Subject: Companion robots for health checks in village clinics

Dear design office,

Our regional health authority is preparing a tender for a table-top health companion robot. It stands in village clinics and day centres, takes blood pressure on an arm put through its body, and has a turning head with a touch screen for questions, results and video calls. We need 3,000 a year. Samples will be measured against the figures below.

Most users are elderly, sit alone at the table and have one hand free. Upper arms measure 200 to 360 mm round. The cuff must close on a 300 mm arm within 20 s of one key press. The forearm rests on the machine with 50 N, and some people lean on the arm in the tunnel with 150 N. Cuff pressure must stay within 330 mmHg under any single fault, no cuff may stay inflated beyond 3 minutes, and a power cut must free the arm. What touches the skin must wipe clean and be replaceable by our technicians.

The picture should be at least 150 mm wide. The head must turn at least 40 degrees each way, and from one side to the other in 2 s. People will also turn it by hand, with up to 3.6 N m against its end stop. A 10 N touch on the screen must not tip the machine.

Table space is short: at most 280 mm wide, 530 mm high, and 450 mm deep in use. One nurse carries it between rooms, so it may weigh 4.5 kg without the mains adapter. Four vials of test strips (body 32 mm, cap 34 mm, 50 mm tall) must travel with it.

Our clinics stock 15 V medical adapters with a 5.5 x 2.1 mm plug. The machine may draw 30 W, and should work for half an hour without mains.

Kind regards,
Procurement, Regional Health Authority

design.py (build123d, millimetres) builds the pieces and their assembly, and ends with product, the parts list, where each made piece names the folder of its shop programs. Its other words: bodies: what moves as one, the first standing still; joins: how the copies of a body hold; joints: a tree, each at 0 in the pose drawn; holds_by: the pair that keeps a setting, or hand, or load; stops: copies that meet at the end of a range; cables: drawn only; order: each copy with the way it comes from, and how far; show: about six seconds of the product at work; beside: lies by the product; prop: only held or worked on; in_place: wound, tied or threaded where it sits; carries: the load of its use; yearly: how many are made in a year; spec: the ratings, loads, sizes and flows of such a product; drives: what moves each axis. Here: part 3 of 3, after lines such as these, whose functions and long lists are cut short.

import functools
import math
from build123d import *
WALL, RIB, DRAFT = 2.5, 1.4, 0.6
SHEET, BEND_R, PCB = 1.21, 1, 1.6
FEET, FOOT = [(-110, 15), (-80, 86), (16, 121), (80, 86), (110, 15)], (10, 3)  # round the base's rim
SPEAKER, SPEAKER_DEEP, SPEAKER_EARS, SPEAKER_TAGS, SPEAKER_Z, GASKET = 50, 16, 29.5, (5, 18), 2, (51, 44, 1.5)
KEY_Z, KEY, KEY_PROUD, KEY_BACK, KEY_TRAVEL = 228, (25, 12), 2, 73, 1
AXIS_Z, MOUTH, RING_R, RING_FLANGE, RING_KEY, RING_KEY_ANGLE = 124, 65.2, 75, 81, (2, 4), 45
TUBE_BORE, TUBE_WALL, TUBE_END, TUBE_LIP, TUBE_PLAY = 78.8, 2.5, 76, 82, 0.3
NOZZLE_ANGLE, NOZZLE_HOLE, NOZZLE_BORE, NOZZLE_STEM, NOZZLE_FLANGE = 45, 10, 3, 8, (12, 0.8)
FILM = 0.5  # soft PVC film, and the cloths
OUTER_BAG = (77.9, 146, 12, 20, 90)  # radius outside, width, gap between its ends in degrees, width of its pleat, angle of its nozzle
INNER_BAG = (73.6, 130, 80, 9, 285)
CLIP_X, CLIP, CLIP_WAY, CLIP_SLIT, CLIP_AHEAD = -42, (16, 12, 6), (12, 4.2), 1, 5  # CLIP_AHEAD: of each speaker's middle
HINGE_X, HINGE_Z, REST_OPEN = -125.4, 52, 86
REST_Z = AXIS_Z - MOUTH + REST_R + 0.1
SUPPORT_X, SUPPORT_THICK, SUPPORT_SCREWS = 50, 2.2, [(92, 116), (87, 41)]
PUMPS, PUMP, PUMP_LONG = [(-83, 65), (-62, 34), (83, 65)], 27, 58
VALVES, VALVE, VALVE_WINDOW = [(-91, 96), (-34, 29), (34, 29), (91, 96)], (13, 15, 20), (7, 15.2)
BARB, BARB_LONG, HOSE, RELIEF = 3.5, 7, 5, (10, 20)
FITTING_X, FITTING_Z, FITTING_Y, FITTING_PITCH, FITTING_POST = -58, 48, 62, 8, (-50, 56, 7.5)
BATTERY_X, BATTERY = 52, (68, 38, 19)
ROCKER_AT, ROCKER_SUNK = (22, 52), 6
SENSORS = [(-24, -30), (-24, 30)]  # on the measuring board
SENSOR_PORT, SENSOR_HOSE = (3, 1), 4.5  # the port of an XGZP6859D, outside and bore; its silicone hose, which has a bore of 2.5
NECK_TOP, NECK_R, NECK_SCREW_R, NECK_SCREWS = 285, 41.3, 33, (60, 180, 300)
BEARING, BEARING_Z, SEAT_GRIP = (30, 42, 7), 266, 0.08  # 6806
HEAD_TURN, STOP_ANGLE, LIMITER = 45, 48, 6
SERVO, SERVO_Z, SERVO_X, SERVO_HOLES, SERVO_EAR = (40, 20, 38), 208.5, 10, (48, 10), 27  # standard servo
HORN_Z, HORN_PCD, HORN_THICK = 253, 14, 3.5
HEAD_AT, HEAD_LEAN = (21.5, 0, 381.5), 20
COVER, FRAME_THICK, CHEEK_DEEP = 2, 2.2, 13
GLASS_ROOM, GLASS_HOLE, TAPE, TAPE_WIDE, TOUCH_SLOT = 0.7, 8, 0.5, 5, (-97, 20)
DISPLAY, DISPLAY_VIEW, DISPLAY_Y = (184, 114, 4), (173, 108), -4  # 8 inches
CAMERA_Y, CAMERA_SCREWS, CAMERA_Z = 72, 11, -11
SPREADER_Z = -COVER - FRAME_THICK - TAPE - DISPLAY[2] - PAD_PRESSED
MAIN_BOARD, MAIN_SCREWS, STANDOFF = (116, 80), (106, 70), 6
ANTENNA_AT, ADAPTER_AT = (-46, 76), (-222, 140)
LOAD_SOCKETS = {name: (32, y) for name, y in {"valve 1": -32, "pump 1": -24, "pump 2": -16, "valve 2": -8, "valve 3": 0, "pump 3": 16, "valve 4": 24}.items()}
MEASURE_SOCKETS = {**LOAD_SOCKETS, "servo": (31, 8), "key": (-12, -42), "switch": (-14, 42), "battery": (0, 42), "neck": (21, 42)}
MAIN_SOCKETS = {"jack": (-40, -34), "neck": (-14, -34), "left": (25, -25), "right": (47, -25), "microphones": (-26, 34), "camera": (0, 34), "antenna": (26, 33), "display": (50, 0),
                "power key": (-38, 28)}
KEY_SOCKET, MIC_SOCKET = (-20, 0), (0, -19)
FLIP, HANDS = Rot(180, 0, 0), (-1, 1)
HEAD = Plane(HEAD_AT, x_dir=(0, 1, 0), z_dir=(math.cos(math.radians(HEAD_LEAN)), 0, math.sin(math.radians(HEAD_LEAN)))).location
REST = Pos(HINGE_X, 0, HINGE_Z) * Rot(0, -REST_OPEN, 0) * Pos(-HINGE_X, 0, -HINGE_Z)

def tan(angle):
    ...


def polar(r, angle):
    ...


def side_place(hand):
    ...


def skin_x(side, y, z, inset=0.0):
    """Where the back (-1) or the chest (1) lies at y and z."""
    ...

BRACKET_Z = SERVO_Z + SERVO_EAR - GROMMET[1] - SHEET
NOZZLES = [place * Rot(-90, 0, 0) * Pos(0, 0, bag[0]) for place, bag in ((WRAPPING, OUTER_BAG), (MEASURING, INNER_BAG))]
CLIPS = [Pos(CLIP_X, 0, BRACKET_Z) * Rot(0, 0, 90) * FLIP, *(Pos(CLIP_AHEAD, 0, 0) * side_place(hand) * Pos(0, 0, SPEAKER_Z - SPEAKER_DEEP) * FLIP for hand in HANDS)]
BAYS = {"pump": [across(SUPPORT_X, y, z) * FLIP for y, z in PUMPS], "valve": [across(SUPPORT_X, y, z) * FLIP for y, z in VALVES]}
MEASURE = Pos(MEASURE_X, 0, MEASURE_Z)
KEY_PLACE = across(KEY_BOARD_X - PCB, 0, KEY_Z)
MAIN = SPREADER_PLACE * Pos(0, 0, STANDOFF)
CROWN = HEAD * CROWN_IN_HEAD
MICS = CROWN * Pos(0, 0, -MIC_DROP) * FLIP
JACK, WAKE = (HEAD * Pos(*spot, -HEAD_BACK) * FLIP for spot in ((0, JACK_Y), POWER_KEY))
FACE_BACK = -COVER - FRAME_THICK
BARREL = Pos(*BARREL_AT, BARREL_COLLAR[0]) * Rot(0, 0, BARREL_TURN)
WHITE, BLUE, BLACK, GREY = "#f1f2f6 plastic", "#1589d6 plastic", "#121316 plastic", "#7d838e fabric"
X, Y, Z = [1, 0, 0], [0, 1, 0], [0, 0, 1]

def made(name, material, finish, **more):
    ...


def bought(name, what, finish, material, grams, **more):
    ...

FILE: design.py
def copies(name, count, first=1):
    return [f"{name}-{k}" for k in range(first, first + count)]


def point(place, x=0, y=0, z=0):
    return [round(v, 2) for v in (place * Pos(x, y, z)).position]


def way(place, x=0, y=0, z=1):
    return [round(v, 4) for v in (place * Pos(x, y, z)).position - place.position]


def put(names, source, travel=40):
    return {"put": [names] if isinstance(names, str) else names, "from": source, "travel": travel}


def wound(name):
    return {"put": [name], "in_place": "wound"}


def back(direction):
    return [-v for v in direction]


def side_group(k, hand):
    out = way(side_place(hand))
    return {"group": f"side {k}", "steps": [
        {"put": [f"Side piece-{k}"]}, put(f"Grille-{k}", out), put(copies("Grille screw", 2, 2 * k - 1), back(out)), put(f"Speaker gasket-{k}", back(out)),
        put(f"Speaker-{k}", back(out)), put(copies("Speaker screw", 2, 2 * k - 1), back(out)), put(f"Cable clip-{k + 1}", back(out))]}


def laid(d, *corners, body="torso"):
    """(body, point, direction) along a way from corner to corner, each rounded to a little over three times d."""
    spots = [Vector(*corner) for corner in corners]
    legs = [(b - a).normalized() for a, b in zip(spots, spots[1:])]
    stations = [(body, spots[0], legs[0])]
    for spot, before, after in zip(spots[1:], legs, legs[1:]):
        reach = max(3.2 * d, 4) * tan(before.get_angle(after) / 2)
        stations += [(body, spot - before * reach, before), (body, spot + after * reach, after)]
    return stations + [(body, spots[-1], legs[-1])]


def wires(d, colours, stations, rows=()):
    """One wire of each colour, side by side along the stations. rows: (end, step) where they fan out to a row of terminals."""
    cables = []
    for k, colour in enumerate(colours):
        before = stations[0][2]
        side, through = Plane((0, 0, 0), z_dir=before).x_dir.rotate(Axis((0, 0, 0), before), 360 * k / len(colours)), []
        for body, spot, leg in stations:
            if before.get_angle(leg) > 0.1:
                side, before = side.rotate(Axis((0, 0, 0), before.cross(leg)), before.get_angle(leg)), leg
            through.append([body, [round(v, 2) for v in spot + side * 0.6 * d * (len(colours) > 1)], [round(v, 3) for v in leg]])
        for end, step in rows:
            through[end][1] = [round(v, 2) for v in stations[end][1] + Vector(step) * (k - (len(colours) - 1) / 2)]
        cables.append({"d": d, "finish": f"{colour} rubber", "through": through})
    return cables


def lead(d, colours, *corners, body="torso", rows=()):
    return wires(d, colours, laid(d * (1.7 if len(colours) > 1 else 1), *corners, body=body), rows)


def hose(*corners, d=HOSE):
    return wires(d, ["#dfe3e0"], laid(HOSE, *corners))


def down_to(name, high, aside=0):
    """The last two corners of a lead that is plugged into the measuring board."""
    x, y, z = point(MEASURE, *MEASURE_SOCKETS[name], PCB)
    return (x + aside, y, high - aside), (x + aside, y, z)


def behind_main(name, far):
    """The last two corners of a lead that is plugged into the main board."""
    return [point(MAIN, *MAIN_SOCKETS[name], PCB + z) for z in (far, 0)]


def comb(hand, k):
    """The last two corners of a hose on barb k of a fitting."""
    return [(FITTING_X + x, hand * (FITTING_Y + k * FITTING_PITCH), FITTING_Z) for x in (21, 4.5)]


def nozzle(kind, k, far):
    """The first two corners of a hose on a pump or a valve."""
    root = PUMP_LONG if kind == "pump" else VALVE[2]
    return [point(BAYS[kind][k], z=root + z) for z in (1, BARB_LONG - 1 + far)]


def bladder_hose(hand, connector, *corners):
    """From the upright barb of a fitting to a bladder's connector."""
    start = [(FITTING_X, hand * (FITTING_Y + 2 * FITTING_PITCH), FITTING_Z + z) for z in (4.5, 20)]
    return hose(*start, *corners, *(point(connector, z=NOZZLE_STEM + z) for z in (25, 0.5)))


def pump_lead(k, lane, aside=0):
    """From the pump's two terminals, back under the inner support."""
    (y, z), name, far, near = PUMPS[k], f"pump {k + 1}", 60 + aside, 10 - aside
    return [wire for colour, pole in ((RED, 1), (DARK, -1)) for wire in lead(
        THIN, [colour], (SUPPORT_X + 3, y + 7 * pole, z), (far + pole, y + 7 * pole, z), (far + pole, lane + pole, 11), (near + pole, lane + pole, 11 - pole),
        (near + pole, LOAD_SOCKETS[name][1], 24 - pole), *down_to(name, 24, pole))]


def valve_lead(k, high, *corners):
    """From the end of the valve's coil, beside its nozzle."""
    (y, z), x = VALVES[k], SUPPORT_X - VALVE[2]
    start = [(at, y - math.copysign(4.8, y), z + math.copysign(5, FITTING_Z - z)) for at in (x, x - 9)]
    return lead(THIN, [YELLOW, DARK], *start, *corners, *down_to(f"valve {k + 1}", high))


def in_head(*corners):
    return [point(HEAD, *corner) for corner in corners]


def in_clip(hand, x):
    """The two corners of a lead that runs down through the clip on a speaker, at x: ahead of the tunnel's flange, ears and nozzles."""
    return [(x, *point(CLIPS[1 + (hand > 0)], 0, y, CLIP[2] / 2)[1:]) for y in (-CLIP[1], CLIP[1])]


def through_neck(d, colours, socket, y, turn, steps, *corners):
    """From the main board round a service loop, down the hollow shaft and out of its window; a free loop leads on through the clip to the torso's corners."""
    floor, x = HORN_Z + WALL + 4.3, -MAIN_SOCKETS[socket][0]
    slack = in_head((x, 8, -42), (x / 2, 8, -66))
    head = laid(2 * d, *reversed(behind_main(socket, 24)), *slack, (-2 - abs(y), y, NECK_TOP + 22), (-2, y, floor), (-17, y, floor), body="head")
    clip = BRACKET_Z - CLIP[2] / 2
    return wires(d, colours, head + laid(2 * d, (CLIP_X - 21, y, clip + 13), (CLIP_X - 21, y, clip), (turn, y, clip), *corners), list(zip((0, -1), steps)))


THIN, THICK, HEAVY, FLAT = 1.1, 1.6, 1.9, 0.3  # wires of 0.14, 0.33 (AWG 22, the most that a JST XH contact takes) and 0.75 mm2; a flat cable's thickness
FLAT_Z = SPREADER_Z - STANDOFF - PCB - 0.8  # where flat cables enter their sockets
XH, PH = 2.5, 2  # pitches of the JST plugs
RED, YELLOW, DARK, AMBER = "#b9261f", "#d9b023", "#1b1c1f", "#c98a2b"
FRONT, UPWARD = way(HEAD), way(CROWN)
SERVO_NAME = "standard servo 40 x 20 x 38, 6 V, metal gears 300:1, 1.3 N m stall, with its 25T disc horn and a JST EH plug"
BEARING_NAME = "ball bearing 6806-2RS 30 x 42 x 7"
SWITCH_NAME = "tactile switch MEC 5G, 10 x 10 x 6.4, travel 1 mm, 3.5 N"

product = {
    "name": "Health monitoring companion robot",
    "yearly": 3000,
    "pieces": {
        **made("Chest shell", "ABS", WHITE), **made("Back shell", "ABS", WHITE), **made("Screw plug", "silicone", "#e6e8ee rubber"),
        **made("Decorative ring", "ABS", BLUE), **made("Start key", "ABS", BLUE), **made("Key board", "FR4", "green"),
        **made("Rest", "ABS", WHITE), **made("Counterweight", "mild steel S235", "zinc steel"),
        **made("Side piece", "ABS", WHITE), **made("Grille", "ABS", BLUE), **made("Speaker gasket", "foam", "black foam"),
        **made("Tunnel tube", "ABS", "#d5d7dc plastic"), **made("Curved sheet", "PET", "#e8e4d8 plastic", flexible=True),
        **{name: piece for film in ("", " pleat", " back") for bag, colour in (("Outer", "#3a3d44"), ("Inner", "#59657a"))
           for name, piece in made(f"{bag} bladder{film}", "PVC", f"{colour} plastic", flexible=True).items()},
        **made("Inner bladder gusset", "PVC", "#59657a plastic", flexible=True), **made("Air channel", "PVC", "#59657a plastic", flexible=True),
        **made("Slip cloth", "fabric", "#e8e8e4 fabric"), **made("Cuff cover", "fabric", "#e8e8e4 fabric"),
        **made("Liner", "fabric", GREY), **made("Liner pleat", "fabric", GREY), **made("Liner hem", "fabric", GREY), **made("Liner hoop", "PP", WHITE, flexible=True),
        **made("Inner support", "ABS", "#d5d7dc plastic"), **made("Pump sleeve", "foam", "black foam"),
        **made("Base plate", "ABS", WHITE), **made("Measuring board", "FR4", "green"), **made("Battery strap", "galvanised steel DX51D", "zinc steel"),
        **made("Battery pad", "foam", "black foam"), **made("Face plug", "silicone", "#121316 rubber"),
        **made("Locating ring", "acetal (POM)", "#f4f1e6 plastic"), **made("Neck shaft", "PA6-GF30", WHITE),
        **made("Stop plate", "structural steel S355", "zinc steel"), **made("Servo bracket", "galvanised steel DX51D", "zinc steel"),
        **made("Head shell", "ABS", WHITE), **made("Crown panel", "ABS", WHITE), **made("Face frame", "ABS", BLACK), **made("Glass tape", "foam", "black foam"),
        **made("Display tape", "foam", "black foam"), **made("Display pad", "foam", "black foam"),
        **made("Heat spreader", "aluminium 5052-H32", "aluminium"), **made("Main board", "FR4", "green"),

        **made("Microphone board", "FR4", "green"), **made("Microphone boot", "silicone", "black rubber"),
        **made("Barrel half", "ABS", WHITE), **made("Vial rack", "ABS", WHITE),
        "Magnet": {"bought": "MAGNET 6x2"},  # in each half, north faces out beside the fork and south beside the tongue
        **bought("Hinge pin", "coiled spring pin ISO 8751 4 x 55, light duty", "stainless steel", "stainless spring steel 301", 2.4, flexible=True),
        **bought("Barrel pin", "knurled hinge pin 2 x 18", "stainless steel", "stainless steel", 0.45),
        "Vial": {"bought": "vial of test strips 34 x 50", "finish": WHITE, "material": "PP", "grams": 14, "prop": True},
        **bought("Servo", SERVO_NAME, BLACK, "PA6", 56),
        **bought("Servo horn", SERVO_NAME, "aluminium", "aluminium", 5, threads=[
            {"male": False, "d": 3, "pitch": 0.5, "from": [*polar(HORN_PCD / 2, a), 0], "to": [*polar(HORN_PCD / 2, a), -HORN_THICK]} for a in range(45, 360, 90)]),
        **bought("Servo grommet", "servo grommet with its brass eyelet", "black rubber", "rubber NBR", 0.3),
        **bought("Bearing outer ring", BEARING_NAME, "steel", "bearing steel 100Cr6", 16), **bought("Bearing inner ring", BEARING_NAME, "steel", "bearing steel 100Cr6", 9),
        **bought("Circlip", "spiral retaining ring for a 30 shaft, two turns, 3.25 x 1.4", "blackened steel", "spring steel", 3.4, flexible=True),
        **bought("Pump", "diaphragm air pump 27 x 58, 6 V 2.4 W, 2.5 l/min, 60 kPa", "steel", "steel", 62),
        **bought("Dump valve", "solenoid air valve 6 V 0.5 W, normally open", "zinc steel", "steel", 15),
        **bought("Slow valve", "proportional solenoid bleed valve 6 V 0.5 W, normally open", "zinc steel", "steel", 15),
        **bought("Relief valve", "spring relief valve 10 x 20 for air, opens at 40 kPa, 5 l/min at 44 kPa, push-on socket", "#e3e5e0 rubber", "TPE", 1.5),
        **bought("Wrapping fitting", "seven-way hose fitting, barbs 3.5", "#f4f1e6 plastic", "acetal", 2),
        **bought("Measuring fitting", "six-way hose fitting, barbs 3.5", "#f4f1e6 plastic", "acetal", 2),
        **bought("Hose connector", "weld-on hose connector, flange 12, barb 3.5", "#f4f1e6 plastic", "PVC", 0.3),
        **bought("Cable clip", "self-adhesive flat cable clip 16 x 12", WHITE, "PA6", 0.8),
        **bought("Wrapping sensor", "gauge pressure sensor 100 kPa, calibrated and temperature-compensated, I2C, SOP-6", BLACK, "PPS", 0.5),
        **bought("Measuring sensor", "gauge pressure sensor 50 kPa, calibrated and temperature-compensated, I2C, SOP-6", BLACK, "PPS", 0.5),
        **bought("Battery", "lithium-ion pack 2S 18650 7.4 V 3400 mAh with protection and thermistor", "#2b62b8 plastic", "steel", 104),
        **bought("Power switch", "snap-in rocker switch 21 x 15, 6 A", BLACK, "PA6", 4),
        **bought("Power key", "momentary panel push button M8 x 1, normally open, 24 V 0.5 A", WHITE, "PA6", 2, threads=[
            {"male": True, "d": 8, "pitch": 1, "from": [0, 0, 0], "to": [0, 0, -9]}]),
        **bought("Key switch", SWITCH_NAME, BLACK, "PA6", 0.6), **bought("Key plunger", SWITCH_NAME, BLACK, "PA6", 0.1),
        **bought("Speaker", "speaker 50 mm, 4 ohm 3 W", "#202124 paint", "steel", 48),
        **bought("Display", "8 inch IPS display 1280 x 800 in its steel frame, MIPI, 5 V, with its backlight and bias drivers", "#0a0d14 plastic", "glass", 160),
        "Cover glass": {"bought": "toughened glass 2 mm, cut and drilled to size, edges ground, with a laminated capacitive touch sensor", "finish": "clear", "material": "glass"},
        **bought("Camera", "camera module 5 MP, MIPI", BLACK, "PC", 4), **bought("Antenna", "adhesive flex antenna 2.4 GHz", BLACK, "PET", 1),
        **bought("Thermal pad", "silicone thermal pad 36 x 36 x 2.5", "#8fb4d9 rubber", "silicone", 9),
        **bought("Computer module", "Android module 40 x 40 with Wi-Fi and Bluetooth, 5 V 4 W, in its shield can", "steel", "nickel silver", 10),
        **bought("Power plug", "DC plug 5.5 x 2.1 on the adapter's lead", WHITE, "PVC", 5),
        **bought("Adapter", "medical mains adapter 15 V 2.6 A, IEC 60601-1", WHITE, "PC", 210),
        "Power jack": {"bought": "JACK 5.5x2.1"}, "Jack nut": {"bought": "ISO4035 M8x1"}, "Power key nut": {"bought": "ISO4035 M8x1"},
        "Foot": {"bought": "FOOT 10x3"}, "Rest foot": {"bought": "FOOT 10x3"}, "Standoff": {"bought": "STANDOFF M3x6"},
        "Shell screw": {"bought": "TAPPING 2.9x13"}, "Weight screw": {"bought": "TAPPING 3.5x25"},
        **{f"{name} screw": {"bought": "TAPPING 2.9x9.5"} for name in ("Tunnel", "Support", "Base", "Bracket", "Tab", "Servo", "Neck", "Face")},
        **{f"{name} screw": {"bought": "TAPPING 2.9x8"} for name in ("Measuring board", "Strap")},
        **{f"{name} screw": {"bought": "TAPPING 2.2x6.5"} for name in ("Key", "Grille", "Speaker", "Fitting", "Stop", "Spreader", "Camera", "Microphone")},
        "Horn screw": {"bought": "ISO7045 M3x6"}, "Main board screw": {"bought": "ISO7045 M3x5"},
    },
    "bodies": {
        "torso": ["Chest shell-1"],
        "head": ["Neck shaft-1", "Bearing inner ring-1", "Circlip-1", "Servo horn-1", *copies("Horn screw", 4), "Head shell-1", *copies("Neck screw", 3),
                 "Power jack-1", "Jack nut-1", "Power key-1", "Power key nut-1", "Power plug-1", "Face frame-1", *copies("Face screw", 4), "Glass tape-1", "Cover glass-1", *copies("Face plug", 4),
                 "Display tape-1", "Display-1", "Display pad-1",
                 "Heat spreader-1", *copies("Spreader screw", 4), *copies("Standoff", 4), "Thermal pad-1", "Main board-1", "Computer module-1", *copies("Main board screw", 4),
                 "Camera-1", *copies("Camera screw", 2), "Antenna-1", "Crown panel-1", *copies("Microphone boot", 4), "Microphone board-1", *copies("Microphone screw", 2)],
        "rest": ["Rest-1", "Rest foot-1"],
        "key": ["Start key-1", "Key plunger-1"],
        "barrel lid": ["Barrel half-2", "Barrel pin-2", *copies("Magnet", 2, 3)],
    },
    "joins": [
        ["Hinge pin-1", "Back shell-1", "press"], ["Rest foot-1", "Rest-1", "glue"], *[[plug, "Back shell-1", "press"] for plug in copies("Screw plug", 6)],
        ["Start key-1", "Key plunger-1", "press"], ["Key switch-1", "Key board-1", "solder"], ["Computer module-1", "Main board-1", "solder"],
        *[[sensor, "Measuring board-1", "solder"] for sensor in ("Wrapping sensor-1", "Measuring sensor-1")],
        *[[f"Speaker gasket-{k}", f"Speaker-{k}", "glue"] for k in (1, 2)],
        # Each bladder is welded by radio frequency, in seams 4 wide. The outer one lies free in the tunnel, keyed by its connector
        *[[f"{bag} bladder back-1", f"{bag} bladder pleat-1", "weld"] for bag in ("Outer", "Inner")], ["Outer bladder-1", "Outer bladder pleat-1", "weld"],
        ["Inner bladder gusset-1", "Inner bladder pleat-1", "weld"], ["Inner bladder-1", "Inner bladder gusset-1", "weld"], ["Air channel-1", "Inner bladder back-1", "weld"],
        ["Hose connector-1", "Outer bladder back-1", "weld"], ["Hose connector-2", "Inner bladder back-1", "weld"],
        ["Inner bladder back-1", "Curved sheet-1", "glue"], ["Slip cloth-1", "Outer bladder-1", "glue"],
        ["Cuff cover-1", "Inner bladder-1", "glue"], ["Cuff cover-1", "Curved sheet-1", "glue"],
        *[[a, b, "sew"] for k in (1, 2) for a, b in ((f"Liner pleat-{k}", "Liner-1"), (f"Liner hem-{k}", f"Liner pleat-{k}"), (f"Liner hoop-{k}", f"Liner hem-{k}"))],
        *[[clip, on, "glue"] for clip, on in zip(copies("Cable clip", 3), ("Servo bracket-1", *copies("Speaker", 2)))],
        ["Curved sheet-1", "Slip cloth-1", "glue"],  # taped along one line beside the nozzle, on the sheet's outside, where neither of its ends passes
        ["Relief valve-1", "Wrapping fitting-1", "press"], ["Relief valve-2", "Measuring fitting-1", "press"],
        *[[f"Pump sleeve-{k}", f"Pump-{k}", "glue"] for k in (1, 2, 3)], *[[sleeve, "Inner support-1", "press"] for sleeve in copies("Pump sleeve", 3)],
        *[[valve, "Inner support-1", "snap"] for valve in (*copies("Dump valve", 2), *copies("Slow valve", 2))],
        ["Power switch-1", "Base plate-1", "snap"], ["Battery pad-1", "Battery strap-1", "glue"], *[[foot, "Base plate-1", "glue"] for foot in copies("Foot", 2 * len(FEET))],
        ["Bearing outer ring-1", "Locating ring-1", "press"],
        *[[screw, "Servo horn-1", "glue"] for screw in copies("Horn screw", 4)],  # thread locker, which a driver undoes
        *[[standoff, "Heat spreader-1", "press"] for standoff in copies("Standoff", 4)],  # self-clinching: the sheet flows into a groove under each head
        ["Thermal pad-1", "Heat spreader-1", "glue"], ["Display pad-1", "Heat spreader-1", "glue"],
        ["Display tape-1", "Face frame-1", "glue"], ["Display-1", "Display tape-1", "glue"],
        ["Antenna-1", "Face frame-1", "glue"], ["Glass tape-1", "Face frame-1", "glue"], ["Cover glass-1", "Glass tape-1", "glue"],
        *[[plug, "Face frame-1", "press"] for plug in copies("Face plug", 4)],
        ["Crown panel-1", "Head shell-1", "snap"],  # with the face off, a finger pushes its catches back
        ["Power plug-1", "Power jack-1", "press"],  # held by the jack's contact spring, and pulled out by hand
        *[[f"Barrel pin-{k}", f"Barrel half-{k}", "press"] for k in (1, 2)], *[[f"Magnet-{k}", f"Barrel half-{(k + 1) // 2}", "glue"] for k in (1, 2, 3, 4)],
        ["Vial rack-1", "Barrel half-1", "snap"], *[[vial, "Vial rack-1", "rests"] for vial in copies("Vial", 4)],
    ],
    # The cuff's stroke is no joint. The outer bladder unfolds inward, the curved sheet winds up with its nose on the cuff cover, and the inner bladder
    "joints": [
        # The range ends on the stops; the controller uses HEAD_TURN of it each way
        {"name": "head turn", "type": "hinge", "on": "torso", "moves": "head", "at": [0, 0, BEARING_Z + BEARING[2] / 2], "axis": Z, "range": [-STOP_ANGLE, STOP_ANGLE]},
        # The spring pin drags in the rest's arms with about 0.3 N m, so that it stays open or shut
        {"name": "rest", "type": "hinge", "on": "torso", "moves": "rest", "at": [HINGE_X, 0, HINGE_Z], "axis": Y, "range": [0, REST_OPEN], "holds_by": ["Hinge pin-1", "Rest-1"]},
        # The switch's own spring returns the key. Past the switch's travel the board gives KEY_OVERTRAVEL, under 7 N, and then the key's collars land
        {"name": "start key", "type": "slide", "on": "torso", "moves": "key", "at": [KEY_BACK, 0, KEY_Z], "axis": back(X), "range": [0, KEY_TRAVEL], "holds_by": "hand"},
        # The lid hangs on the barrel's other half, which lies loose on the table and is no part of the torso
        {"name": "barrel lid", "type": "hinge", "on": "torso", "moves": "barrel lid", "at": point(BARREL), "axis": way(BARREL, 0, 1, 0), "range": [0, 180], "holds_by": "hand"},
    ],
    "stops": [
        *[{"joint": "head turn", "at": hand * STOP_ANGLE, "between": ["Neck shaft-1", "Stop plate-1"]} for hand in HANDS],
        *[{"joint": "rest", "at": angle, "between": ["Rest-1", "Back shell-1"]} for angle in (0, REST_OPEN)],
        {"joint": "start key", "at": 0, "between": ["Start key-1", "Chest shell-1"]}, {"joint": "start key", "at": KEY_TRAVEL, "between": ["Key plunger-1", "Key switch-1"]},
        {"joint": "barrel lid", "at": 180, "between": ["Barrel half-2", "Barrel half-1"]},
    ],
    "drives": [{"joint": "head turn", "by": ["Servo-1", "Servo horn-1"], "rated": 0.4, "peak": 1.3, "speed": 60}],
    # Rails. Adapter: 15 V 2.6 A, by the jack and a 3 A fuse on the main board, and down the neck harness. Battery: 7.4 V, charged with 0.26 A.
    # VSYS: either of them through an ideal diode, 4.6 A at most on a low battery, by a 6.3 A fuse, VH plugs (10 A) and the power switch; 2 A return up the harness.
    # From VSYS: 6 V 3 A (down to a battery of 6.6 V) and 3.3 V 2 A on the measuring board; 5 V 3 A, and from it 3.3 V, on the main board.
    # 6 V: the servo (1.5 A stalled) on its keyed EH socket, with a pulse from the controller, and the air rail. The start key cuts 6 V while it is pressed.
    # Air rail: three pumps (0.4 A each, XH plugs) and four valves (0.08 A each, PH plugs), each on its own MOSFET and lead. A latch switches the rail, and only
    # the start key can set it. A second press, a timer of 150 s, the controller or a loss of power clears it: the pumps stop and the valves fall open.
    # So does the loss of the adapter alone: a monitor on the measuring board sends the latch one clearing pulse when the harness's 15 V falls below 12 V.
    # The controller reads the latch through 10k, and so can't hold the rail on.
    # Whatever the electrics do, a relief valve keeps each air circuit under 330 mmHg. Each has a slow valve, and the two bleed in step at 3 mmHg a second.
    # 3.3 V: two pressure sensors, each on its I2C line to the controller; the start key, on its lead to the latch.
    # 5 V: computer module, display (flat cable, which the touch sensor's joins) and amplifier (two speaker leads through the neck).
    # The power key, on its lead and EH plug to the module's PWRKEY, starts, wakes and shuts down the computer; the power switch is only for transport and service.
    # 3.3 V: camera (flat cable) and microphones (lead). Readings and commands pass between controller and computer by Bluetooth.
    # Hoses and leads are laid as their ends go in, and have no steps in the order
    "cables": sum([
        # Wrapping circuit on the right, measuring circuit on the left
        hose(*nozzle("pump", 0, 10), *comb(-1, 2)), hose(*nozzle("pump", 1, 10), *comb(-1, 1)), hose(*nozzle("pump", 2, 10), *comb(1, 1)),
        hose(*nozzle("valve", 0, 14), (-8, -95, 90), *comb(-1, 3)), hose(*nozzle("valve", 1, 30), *comb(-1, 0)),
        hose(*nozzle("valve", 2, 12), (-10, FITTING_Y, FITTING_Z), comb(1, 0)[1]), hose(*nozzle("valve", 3, 14), (-8, 95, 90), (-24, 90, 64), *comb(1, 2)),
        *[hose((FITTING_X, hand * (FITTING_Y - 8), FITTING_Z), (FITTING_X, y, FITTING_Z), point(MEASURE, x, y, PCB + 4.5), d=SENSOR_HOSE) for hand, (x, y) in zip(HANDS, SENSORS)],
        bladder_hose(-1, NOZZLES[0], (-56, -91, 105), (-52, -88, 150), (-38, -73, 197)),
        bladder_hose(1, NOZZLES[1], (-58, 90, 105), (-64, 84, 150), (-56, 60, 205), (-32, 66, 216)),  # its loop follows the closing cuff into the tunnel
        # Leads in the torso
        pump_lead(0, -43, 3.5), pump_lead(1, -38), pump_lead(2, 38),
        valve_lead(0, 24, (17, -69, 74), (17, -54, 58), (14, -43, 42), (6, -43, 25)), valve_lead(1, 30),
        valve_lead(2, 30, (16, 0, 31)), valve_lead(3, 29, (17, 69, 74), (17, 54, 58), (12, 30, 41)),
        lead(THIN, [RED, DARK, YELLOW], (SERVO_X - SERVO[0] / 2, 0, SERVO_Z + 6), (-20, 0, SERVO_Z + 6), (-18, -18, 216), (14, -26, 216), (14, -58, 194), *in_clip(-1, 14),
             (12, -86, 118), (10, -77, 84), (10, -56, 58), (4, -24, 38), *down_to("servo", 36)),
        lead(THIN, [RED, DARK, YELLOW], point(KEY_PLACE, *KEY_SOCKET), (46, KEY_SOCKET[0], KEY_Z), (18, -60, 194), *in_clip(-1, 17),
             (16, -86, 118), (13.5, -77, 84), (13.5, -62, 60), (-4, -50, 47), *down_to("key", 42)),
        lead(HEAVY, [RED, DARK, YELLOW], (BATTERY_X - BATTERY[0] / 2, 11, 18), (5, 11, 18), (5, 32, 20), (-12, 33, 35), *down_to("battery", 35)),
        *[lead(HEAVY, [RED], *((ROCKER_AT[0] + 3.5 * pole, ROCKER_AT[1], z) for z in (26, 34 + pole)), (-26, 54, 33 + pole), *down_to("switch", 32, -2 * pole)) for pole in HANDS],
        # Through the neck
        through_neck(THICK, [RED, YELLOW, DARK], "neck", 3.5, -29, (way(MAIN, XH, 0, 0), (XH, 0, 0)),
                     (-24, 20, 219), (16, 28, 220), (16, 58, 195), *in_clip(1, 16), (15, 86, 118), (14.5, 76, 83), (12, 53, 56), *down_to("neck", 46)),
        *[through_neck(THIN, [RED, DARK], side, 2 * hand - 2, -22, (way(MAIN, hand * PH, 0, 0), way(side_place(hand), SPEAKER_TAGS[0], 0, 0)),
                       (-20, hand * 24, 229), (8, hand * 36, 226), (8, hand * 62, 200), *(point(side_place(hand), 0, SPEAKER_TAGS[1], SPEAKER_Z - z) for z in (19, 9)))
          for hand, side in zip(HANDS, ("right", "left"))],
        # In the head. Service loops let the face stand 100 out while it is plugged; the microphones' eight cores lie in two sleeves
        lead(THICK, [RED, DARK], point(JACK, z=-13), point(JACK, z=-32), *in_head((48, 32, -70), (80, -6, -52)), *behind_main("jack", 26), body="head",
             rows=[(-1, way(MAIN, -XH, 0, 0))]),
        lead(THIN, [YELLOW, DARK], point(WAKE, z=-18), point(WAKE, z=-32), *in_head((70, 6, -66), (84, 40, -48)), *behind_main("power key", 20), body="head",
             rows=[(0, way(WAKE, 3, 0, 0)), (-1, way(MAIN, XH, 0, 0))]),
        lead(2, [DARK, DARK], point(MICS, *MIC_SOCKET, PCB), point(MICS, *MIC_SOCKET, 20), *in_head((-52, 44, -62), (-44, 18, -42)), *behind_main("microphones", 22), body="head"),
        lead(THIN, [DARK], *(point(HEAD, *ANTENNA_AT, FACE_BACK - z) for z in (0.4, 22)), *behind_main("antenna", 8), body="head"),
        lead(FLAT, [AMBER], *(point(HEAD, 0, CAMERA_Y - 3, z) for z in (CAMERA_Z - 1.2, FLAT_Z)), point(MAIN, *MAIN_SOCKETS["camera"], PCB + 0.8), body="head"),
        lead(FLAT, [AMBER], *(point(HEAD, -82, DISPLAY_Y, z) for z in (FACE_BACK - TAPE - DISPLAY[2], FLAT_Z)), point(MAIN, *MAIN_SOCKETS["display"], PCB + 0.8), body="head"),
        lead(FLAT, [AMBER], *(point(HEAD, x, TOUCH_SLOT[1], z) for x, z in ((TOUCH_SLOT[0], TAPE - COVER), (TOUCH_SLOT[0], -15), (-84, -15), (-84, FACE_BACK - TAPE - DISPLAY[2]))), body="head"),
        # The adapter's lead hangs from the plug to the table
        wires(3.5, ["white"], [("head", Vector(point(JACK, z=28)), Vector(way(JACK))),
                               *laid(8, (-156, 120, 130), (-160, 170, 66), (-182, 228, 3), (-215, 215, 3), (-310, 200, 3), (-310, ADAPTER_AT[1], 15), (ADAPTER_AT[0] - 48, ADAPTER_AT[1], 15))]),
    ], []),
    # Service: the back shell comes off by its six screws. With its two hoses pulled off the fittings, the tunnel slides out with its liner, clear of every lead,
    # and bares the measuring board's plugs; base and neck come out by two screws each. The face comes off by its four.
    "order": [
        {"put": ["Chest shell-1"]}, put("Decorative ring-1", back(X), 150), put("Start key-1", back(X), 100),
        {"group": "key board", "steps": [{"put": ["Key board-1"]}, put(["Key switch-1", "Key plunger-1"], X)]},
        put("@key board", back(X), 100), put(copies("Key screw", 2), back(X), 100), put("Counterweight-1", back(X), 100), put(copies("Weight screw", 4), back(X), 100),
        *[{"group": f"pump {k}", "steps": [{"put": [f"Pump-{k}"]}, put(f"Pump sleeve-{k}", X)]} for k in (1, 2, 3)],
        {"group": "air module", "steps": [{"put": ["Inner support-1"]}, *[put(f"@pump {k}", back(X)) for k in (1, 2, 3)],
                                          put([*copies("Dump valve", 2), *copies("Slow valve", 2)], back(X))]},
        put("@air module", back(X), 100), put(copies("Support screw", 4), back(X), 100),
        {"group": "measuring board", "steps": [{"put": ["Measuring board-1"]}, put(["Wrapping sensor-1", "Measuring sensor-1"], Z)]},
        {"group": "strap", "steps": [{"put": ["Battery strap-1"]}, put("Battery pad-1", back(Z))]},
        {"group": "base", "steps": [
            {"put": ["Base plate-1"]}, put("Power switch-1", back(Z)), put(copies("Foot", 2 * len(FEET)), back(Z)), put("@measuring board", Z, 60), put(copies("Measuring board screw", 4), Z),
            put("Battery-1", Z), put("@strap", Z), put(copies("Strap screw", 2), Z), put(["Wrapping fitting-1", "Measuring fitting-1"], Z), put(copies("Fitting screw", 2), Z),
            put(copies("Relief valve", 2), back(X))]},
        put("@base", back(X), 220), put(copies("Base screw", 2), back(X), 120),
        {"group": "servo unit", "steps": [{"put": ["Servo-1", "Servo horn-1"]}, put(copies("Servo grommet", 4), Z, 10)]},
        {"group": "servo", "steps": [{"put": ["Servo bracket-1"]}, put("@servo unit", Z, 60), put(copies("Servo screw", 4), Z), put("Cable clip-1", back(Z))]},
        {"group": "neck", "steps": [
            {"put": ["Locating ring-1"]}, put(["Bearing outer ring-1", "Bearing inner ring-1"], Z), put("Stop plate-1", Z), put(copies("Stop screw", 3), Z),
            put("Neck shaft-1", Z), put("Circlip-1", back(Z)), put("@servo", back(Z)), put(copies("Bracket screw", 4), back(Z)), put(copies("Horn screw", 4), Z)]},
        put("@neck", back(X), 150), put(copies("Tab screw", 2), back(X), 100),
        side_group(1, -1), side_group(2, 1), put("@side 1", back(X), 150), put("@side 2", back(X), 150),
        # Every lead in the torso is clipped and plugged now, and the hoses are pushed on, from above, while the tunnel is still out
        {"group": "outer bladder", "steps": [
            {"put": ["Outer bladder back-1"]}, put("Hose connector-1", way(NOZZLES[0])), *map(wound, ("Outer bladder pleat-1", "Outer bladder-1", "Slip cloth-1"))]},
        {"group": "inner bladder", "steps": [
            {"put": ["Inner bladder back-1"]}, put("Hose connector-2", way(NOZZLES[1])),
            *map(wound, ("Air channel-1", "Inner bladder pleat-1", "Inner bladder gusset-1", "Inner bladder-1", "Curved sheet-1", "Cuff cover-1"))]},
        {"group": "liner", "steps": [{"put": ["Liner-1"]}, *[put(f"Liner {band}-{k}", out) for band in ("pleat", "hem", "hoop") for k, out in ((1, X), (2, back(X)))]]},
        {"group": "tunnel", "steps": [
            {"put": ["@inner bladder"]}, put("@outer bladder", X, 160),
            put("Tunnel tube-1", X, 100), put("Tunnel tube-2", back(X), 100), put(copies("Tunnel screw", 2), X), put(copies("Tunnel screw", 2, 3), back(X)),
            {"put": ["@liner"], "in_place": "threaded"}]},  # one hoop is squeezed oval and passed through
        put("@tunnel", back(X), 200),
        {"group": "back", "steps": [{"put": ["Back shell-1"]}, put("Rest-1", back(X), 60), put("Hinge pin-1", Y, 70), put("Rest foot-1", back(Z))]},
        put("@back", back(X), 150), put(copies("Shell screw", 6), back(X), 130), put(copies("Screw plug", 6), back(X)),
        {"group": "head shell", "steps": [{"put": ["Head shell-1"]}, put(["Power jack-1", "Power key-1"], back(FRONT)), put(["Jack nut-1", "Power key nut-1"], FRONT, 130)]},
        put("@head shell", Z), put(copies("Neck screw", 3), Z, 200),
        {"group": "crown", "steps": [{"put": ["Crown panel-1"]}, put(copies("Microphone boot", 4), back(UPWARD)), put("Microphone board-1", back(UPWARD)), put(copies("Microphone screw", 2), back(UPWARD))]},
        put("@crown", UPWARD),
        {"group": "main board", "steps": [{"put": ["Main board-1"]}, put("Computer module-1", FRONT)]},
        {"group": "computer", "steps": [
            {"put": ["Heat spreader-1"]}, put(copies("Standoff", 4), FRONT), put("Display pad-1", FRONT), put("Thermal pad-1", back(FRONT)),
            put("@main board", back(FRONT)), put(copies("Main board screw", 4), back(FRONT))]},
        {"group": "face", "steps": [
            {"put": ["Face frame-1"]}, put("Display tape-1", back(FRONT)), put(["Display-1", "Camera-1", "Antenna-1"], back(FRONT)), put(copies("Camera screw", 2), back(FRONT)),
            put("@computer", back(FRONT)), put(copies("Spreader screw", 4), back(FRONT)), put("Glass tape-1", FRONT), put("Cover glass-1", FRONT)]},
        put("@face", FRONT, 100), put(copies("Face screw", 4), FRONT), put(copies("Face plug", 4), FRONT),
        put("Power plug-1", back(FRONT)), put("Adapter-1", Z),
        {"group": "barrel", "steps": [
            {"put": ["Barrel half-1"]}, put("Barrel half-2", Z, 70), put("Barrel pin-1", way(BARREL, 0, 1, 0)), put("Barrel pin-2", way(BARREL, 0, -1, 0)),
            put(copies("Magnet", 4), Z), put("Vial rack-1", Z), put(copies("Vial", 4), Z)]},
        put("@barrel", Z),
    ],
    "beside": ["Adapter-1", *copies("Barrel half", 2), *copies("Barrel pin", 2), *copies("Magnet", 4), "Vial rack-1", *copies("Vial", 4)],
    "show": [
        {"move": {"rest": REST_OPEN, "barrel lid": 180, "head turn": -HEAD_TURN}, "seconds": 1.2}, {"move": {"head turn": HEAD_TURN}, "seconds": 1.6},
        {"move": {"head turn": 0, "rest": 0, "barrel lid": 0}, "seconds": 1.4}, {"move": {"start key": KEY_TRAVEL}, "seconds": 0.3}, {"move": {"start key": 0}, "seconds": 0.3},
        {"light": True, "seconds": 1.2},
    ],
    "carries": [{"on": ["Tunnel tube-1", "Tunnel tube-2", "Rest-1"], "newtons": 50}],
    "spec": {"grams": 3600, "volts": 15, "watts": 30,
             # Each bladder is a closed room, proved at 0.5 bar: the air runs from its hose to its far side, and leaves by the same hose when the valves open
             "flows": [{"of": "air", "bar": 0.5, "in": point(place, z=NOZZLE_STEM + BARB_LONG - 1), "out": point(place, z=1.5 * FILM - 2 * bag[0]), "bore": 1.5}
                       for place, bag in zip(NOZZLES, (OUTER_BAG, INNER_BAG))],
             "loads": [{"on": "Rest-1", "newtons": 50, "way": back(Z), "at": point(REST, skin_x(-1, 0, REST_Z, WALL), 0, REST_Z)},  # the forearm lies on the rest
                       {"joint": "head turn", "newton_metres": 3.6},  # a hand turns the head against its stop
                       {"on": "Tunnel tube-1", "newtons": 150, "way": back(Z), "at": [SUPPORT_X, 0, AXIS_Z - TUBE_BORE]},  # the user leans on the arm
                       {"on": "Cover glass-1", "newtons": 10, "way": back(FRONT), "at": list(HEAD_AT)}]},  # and touches the display
}
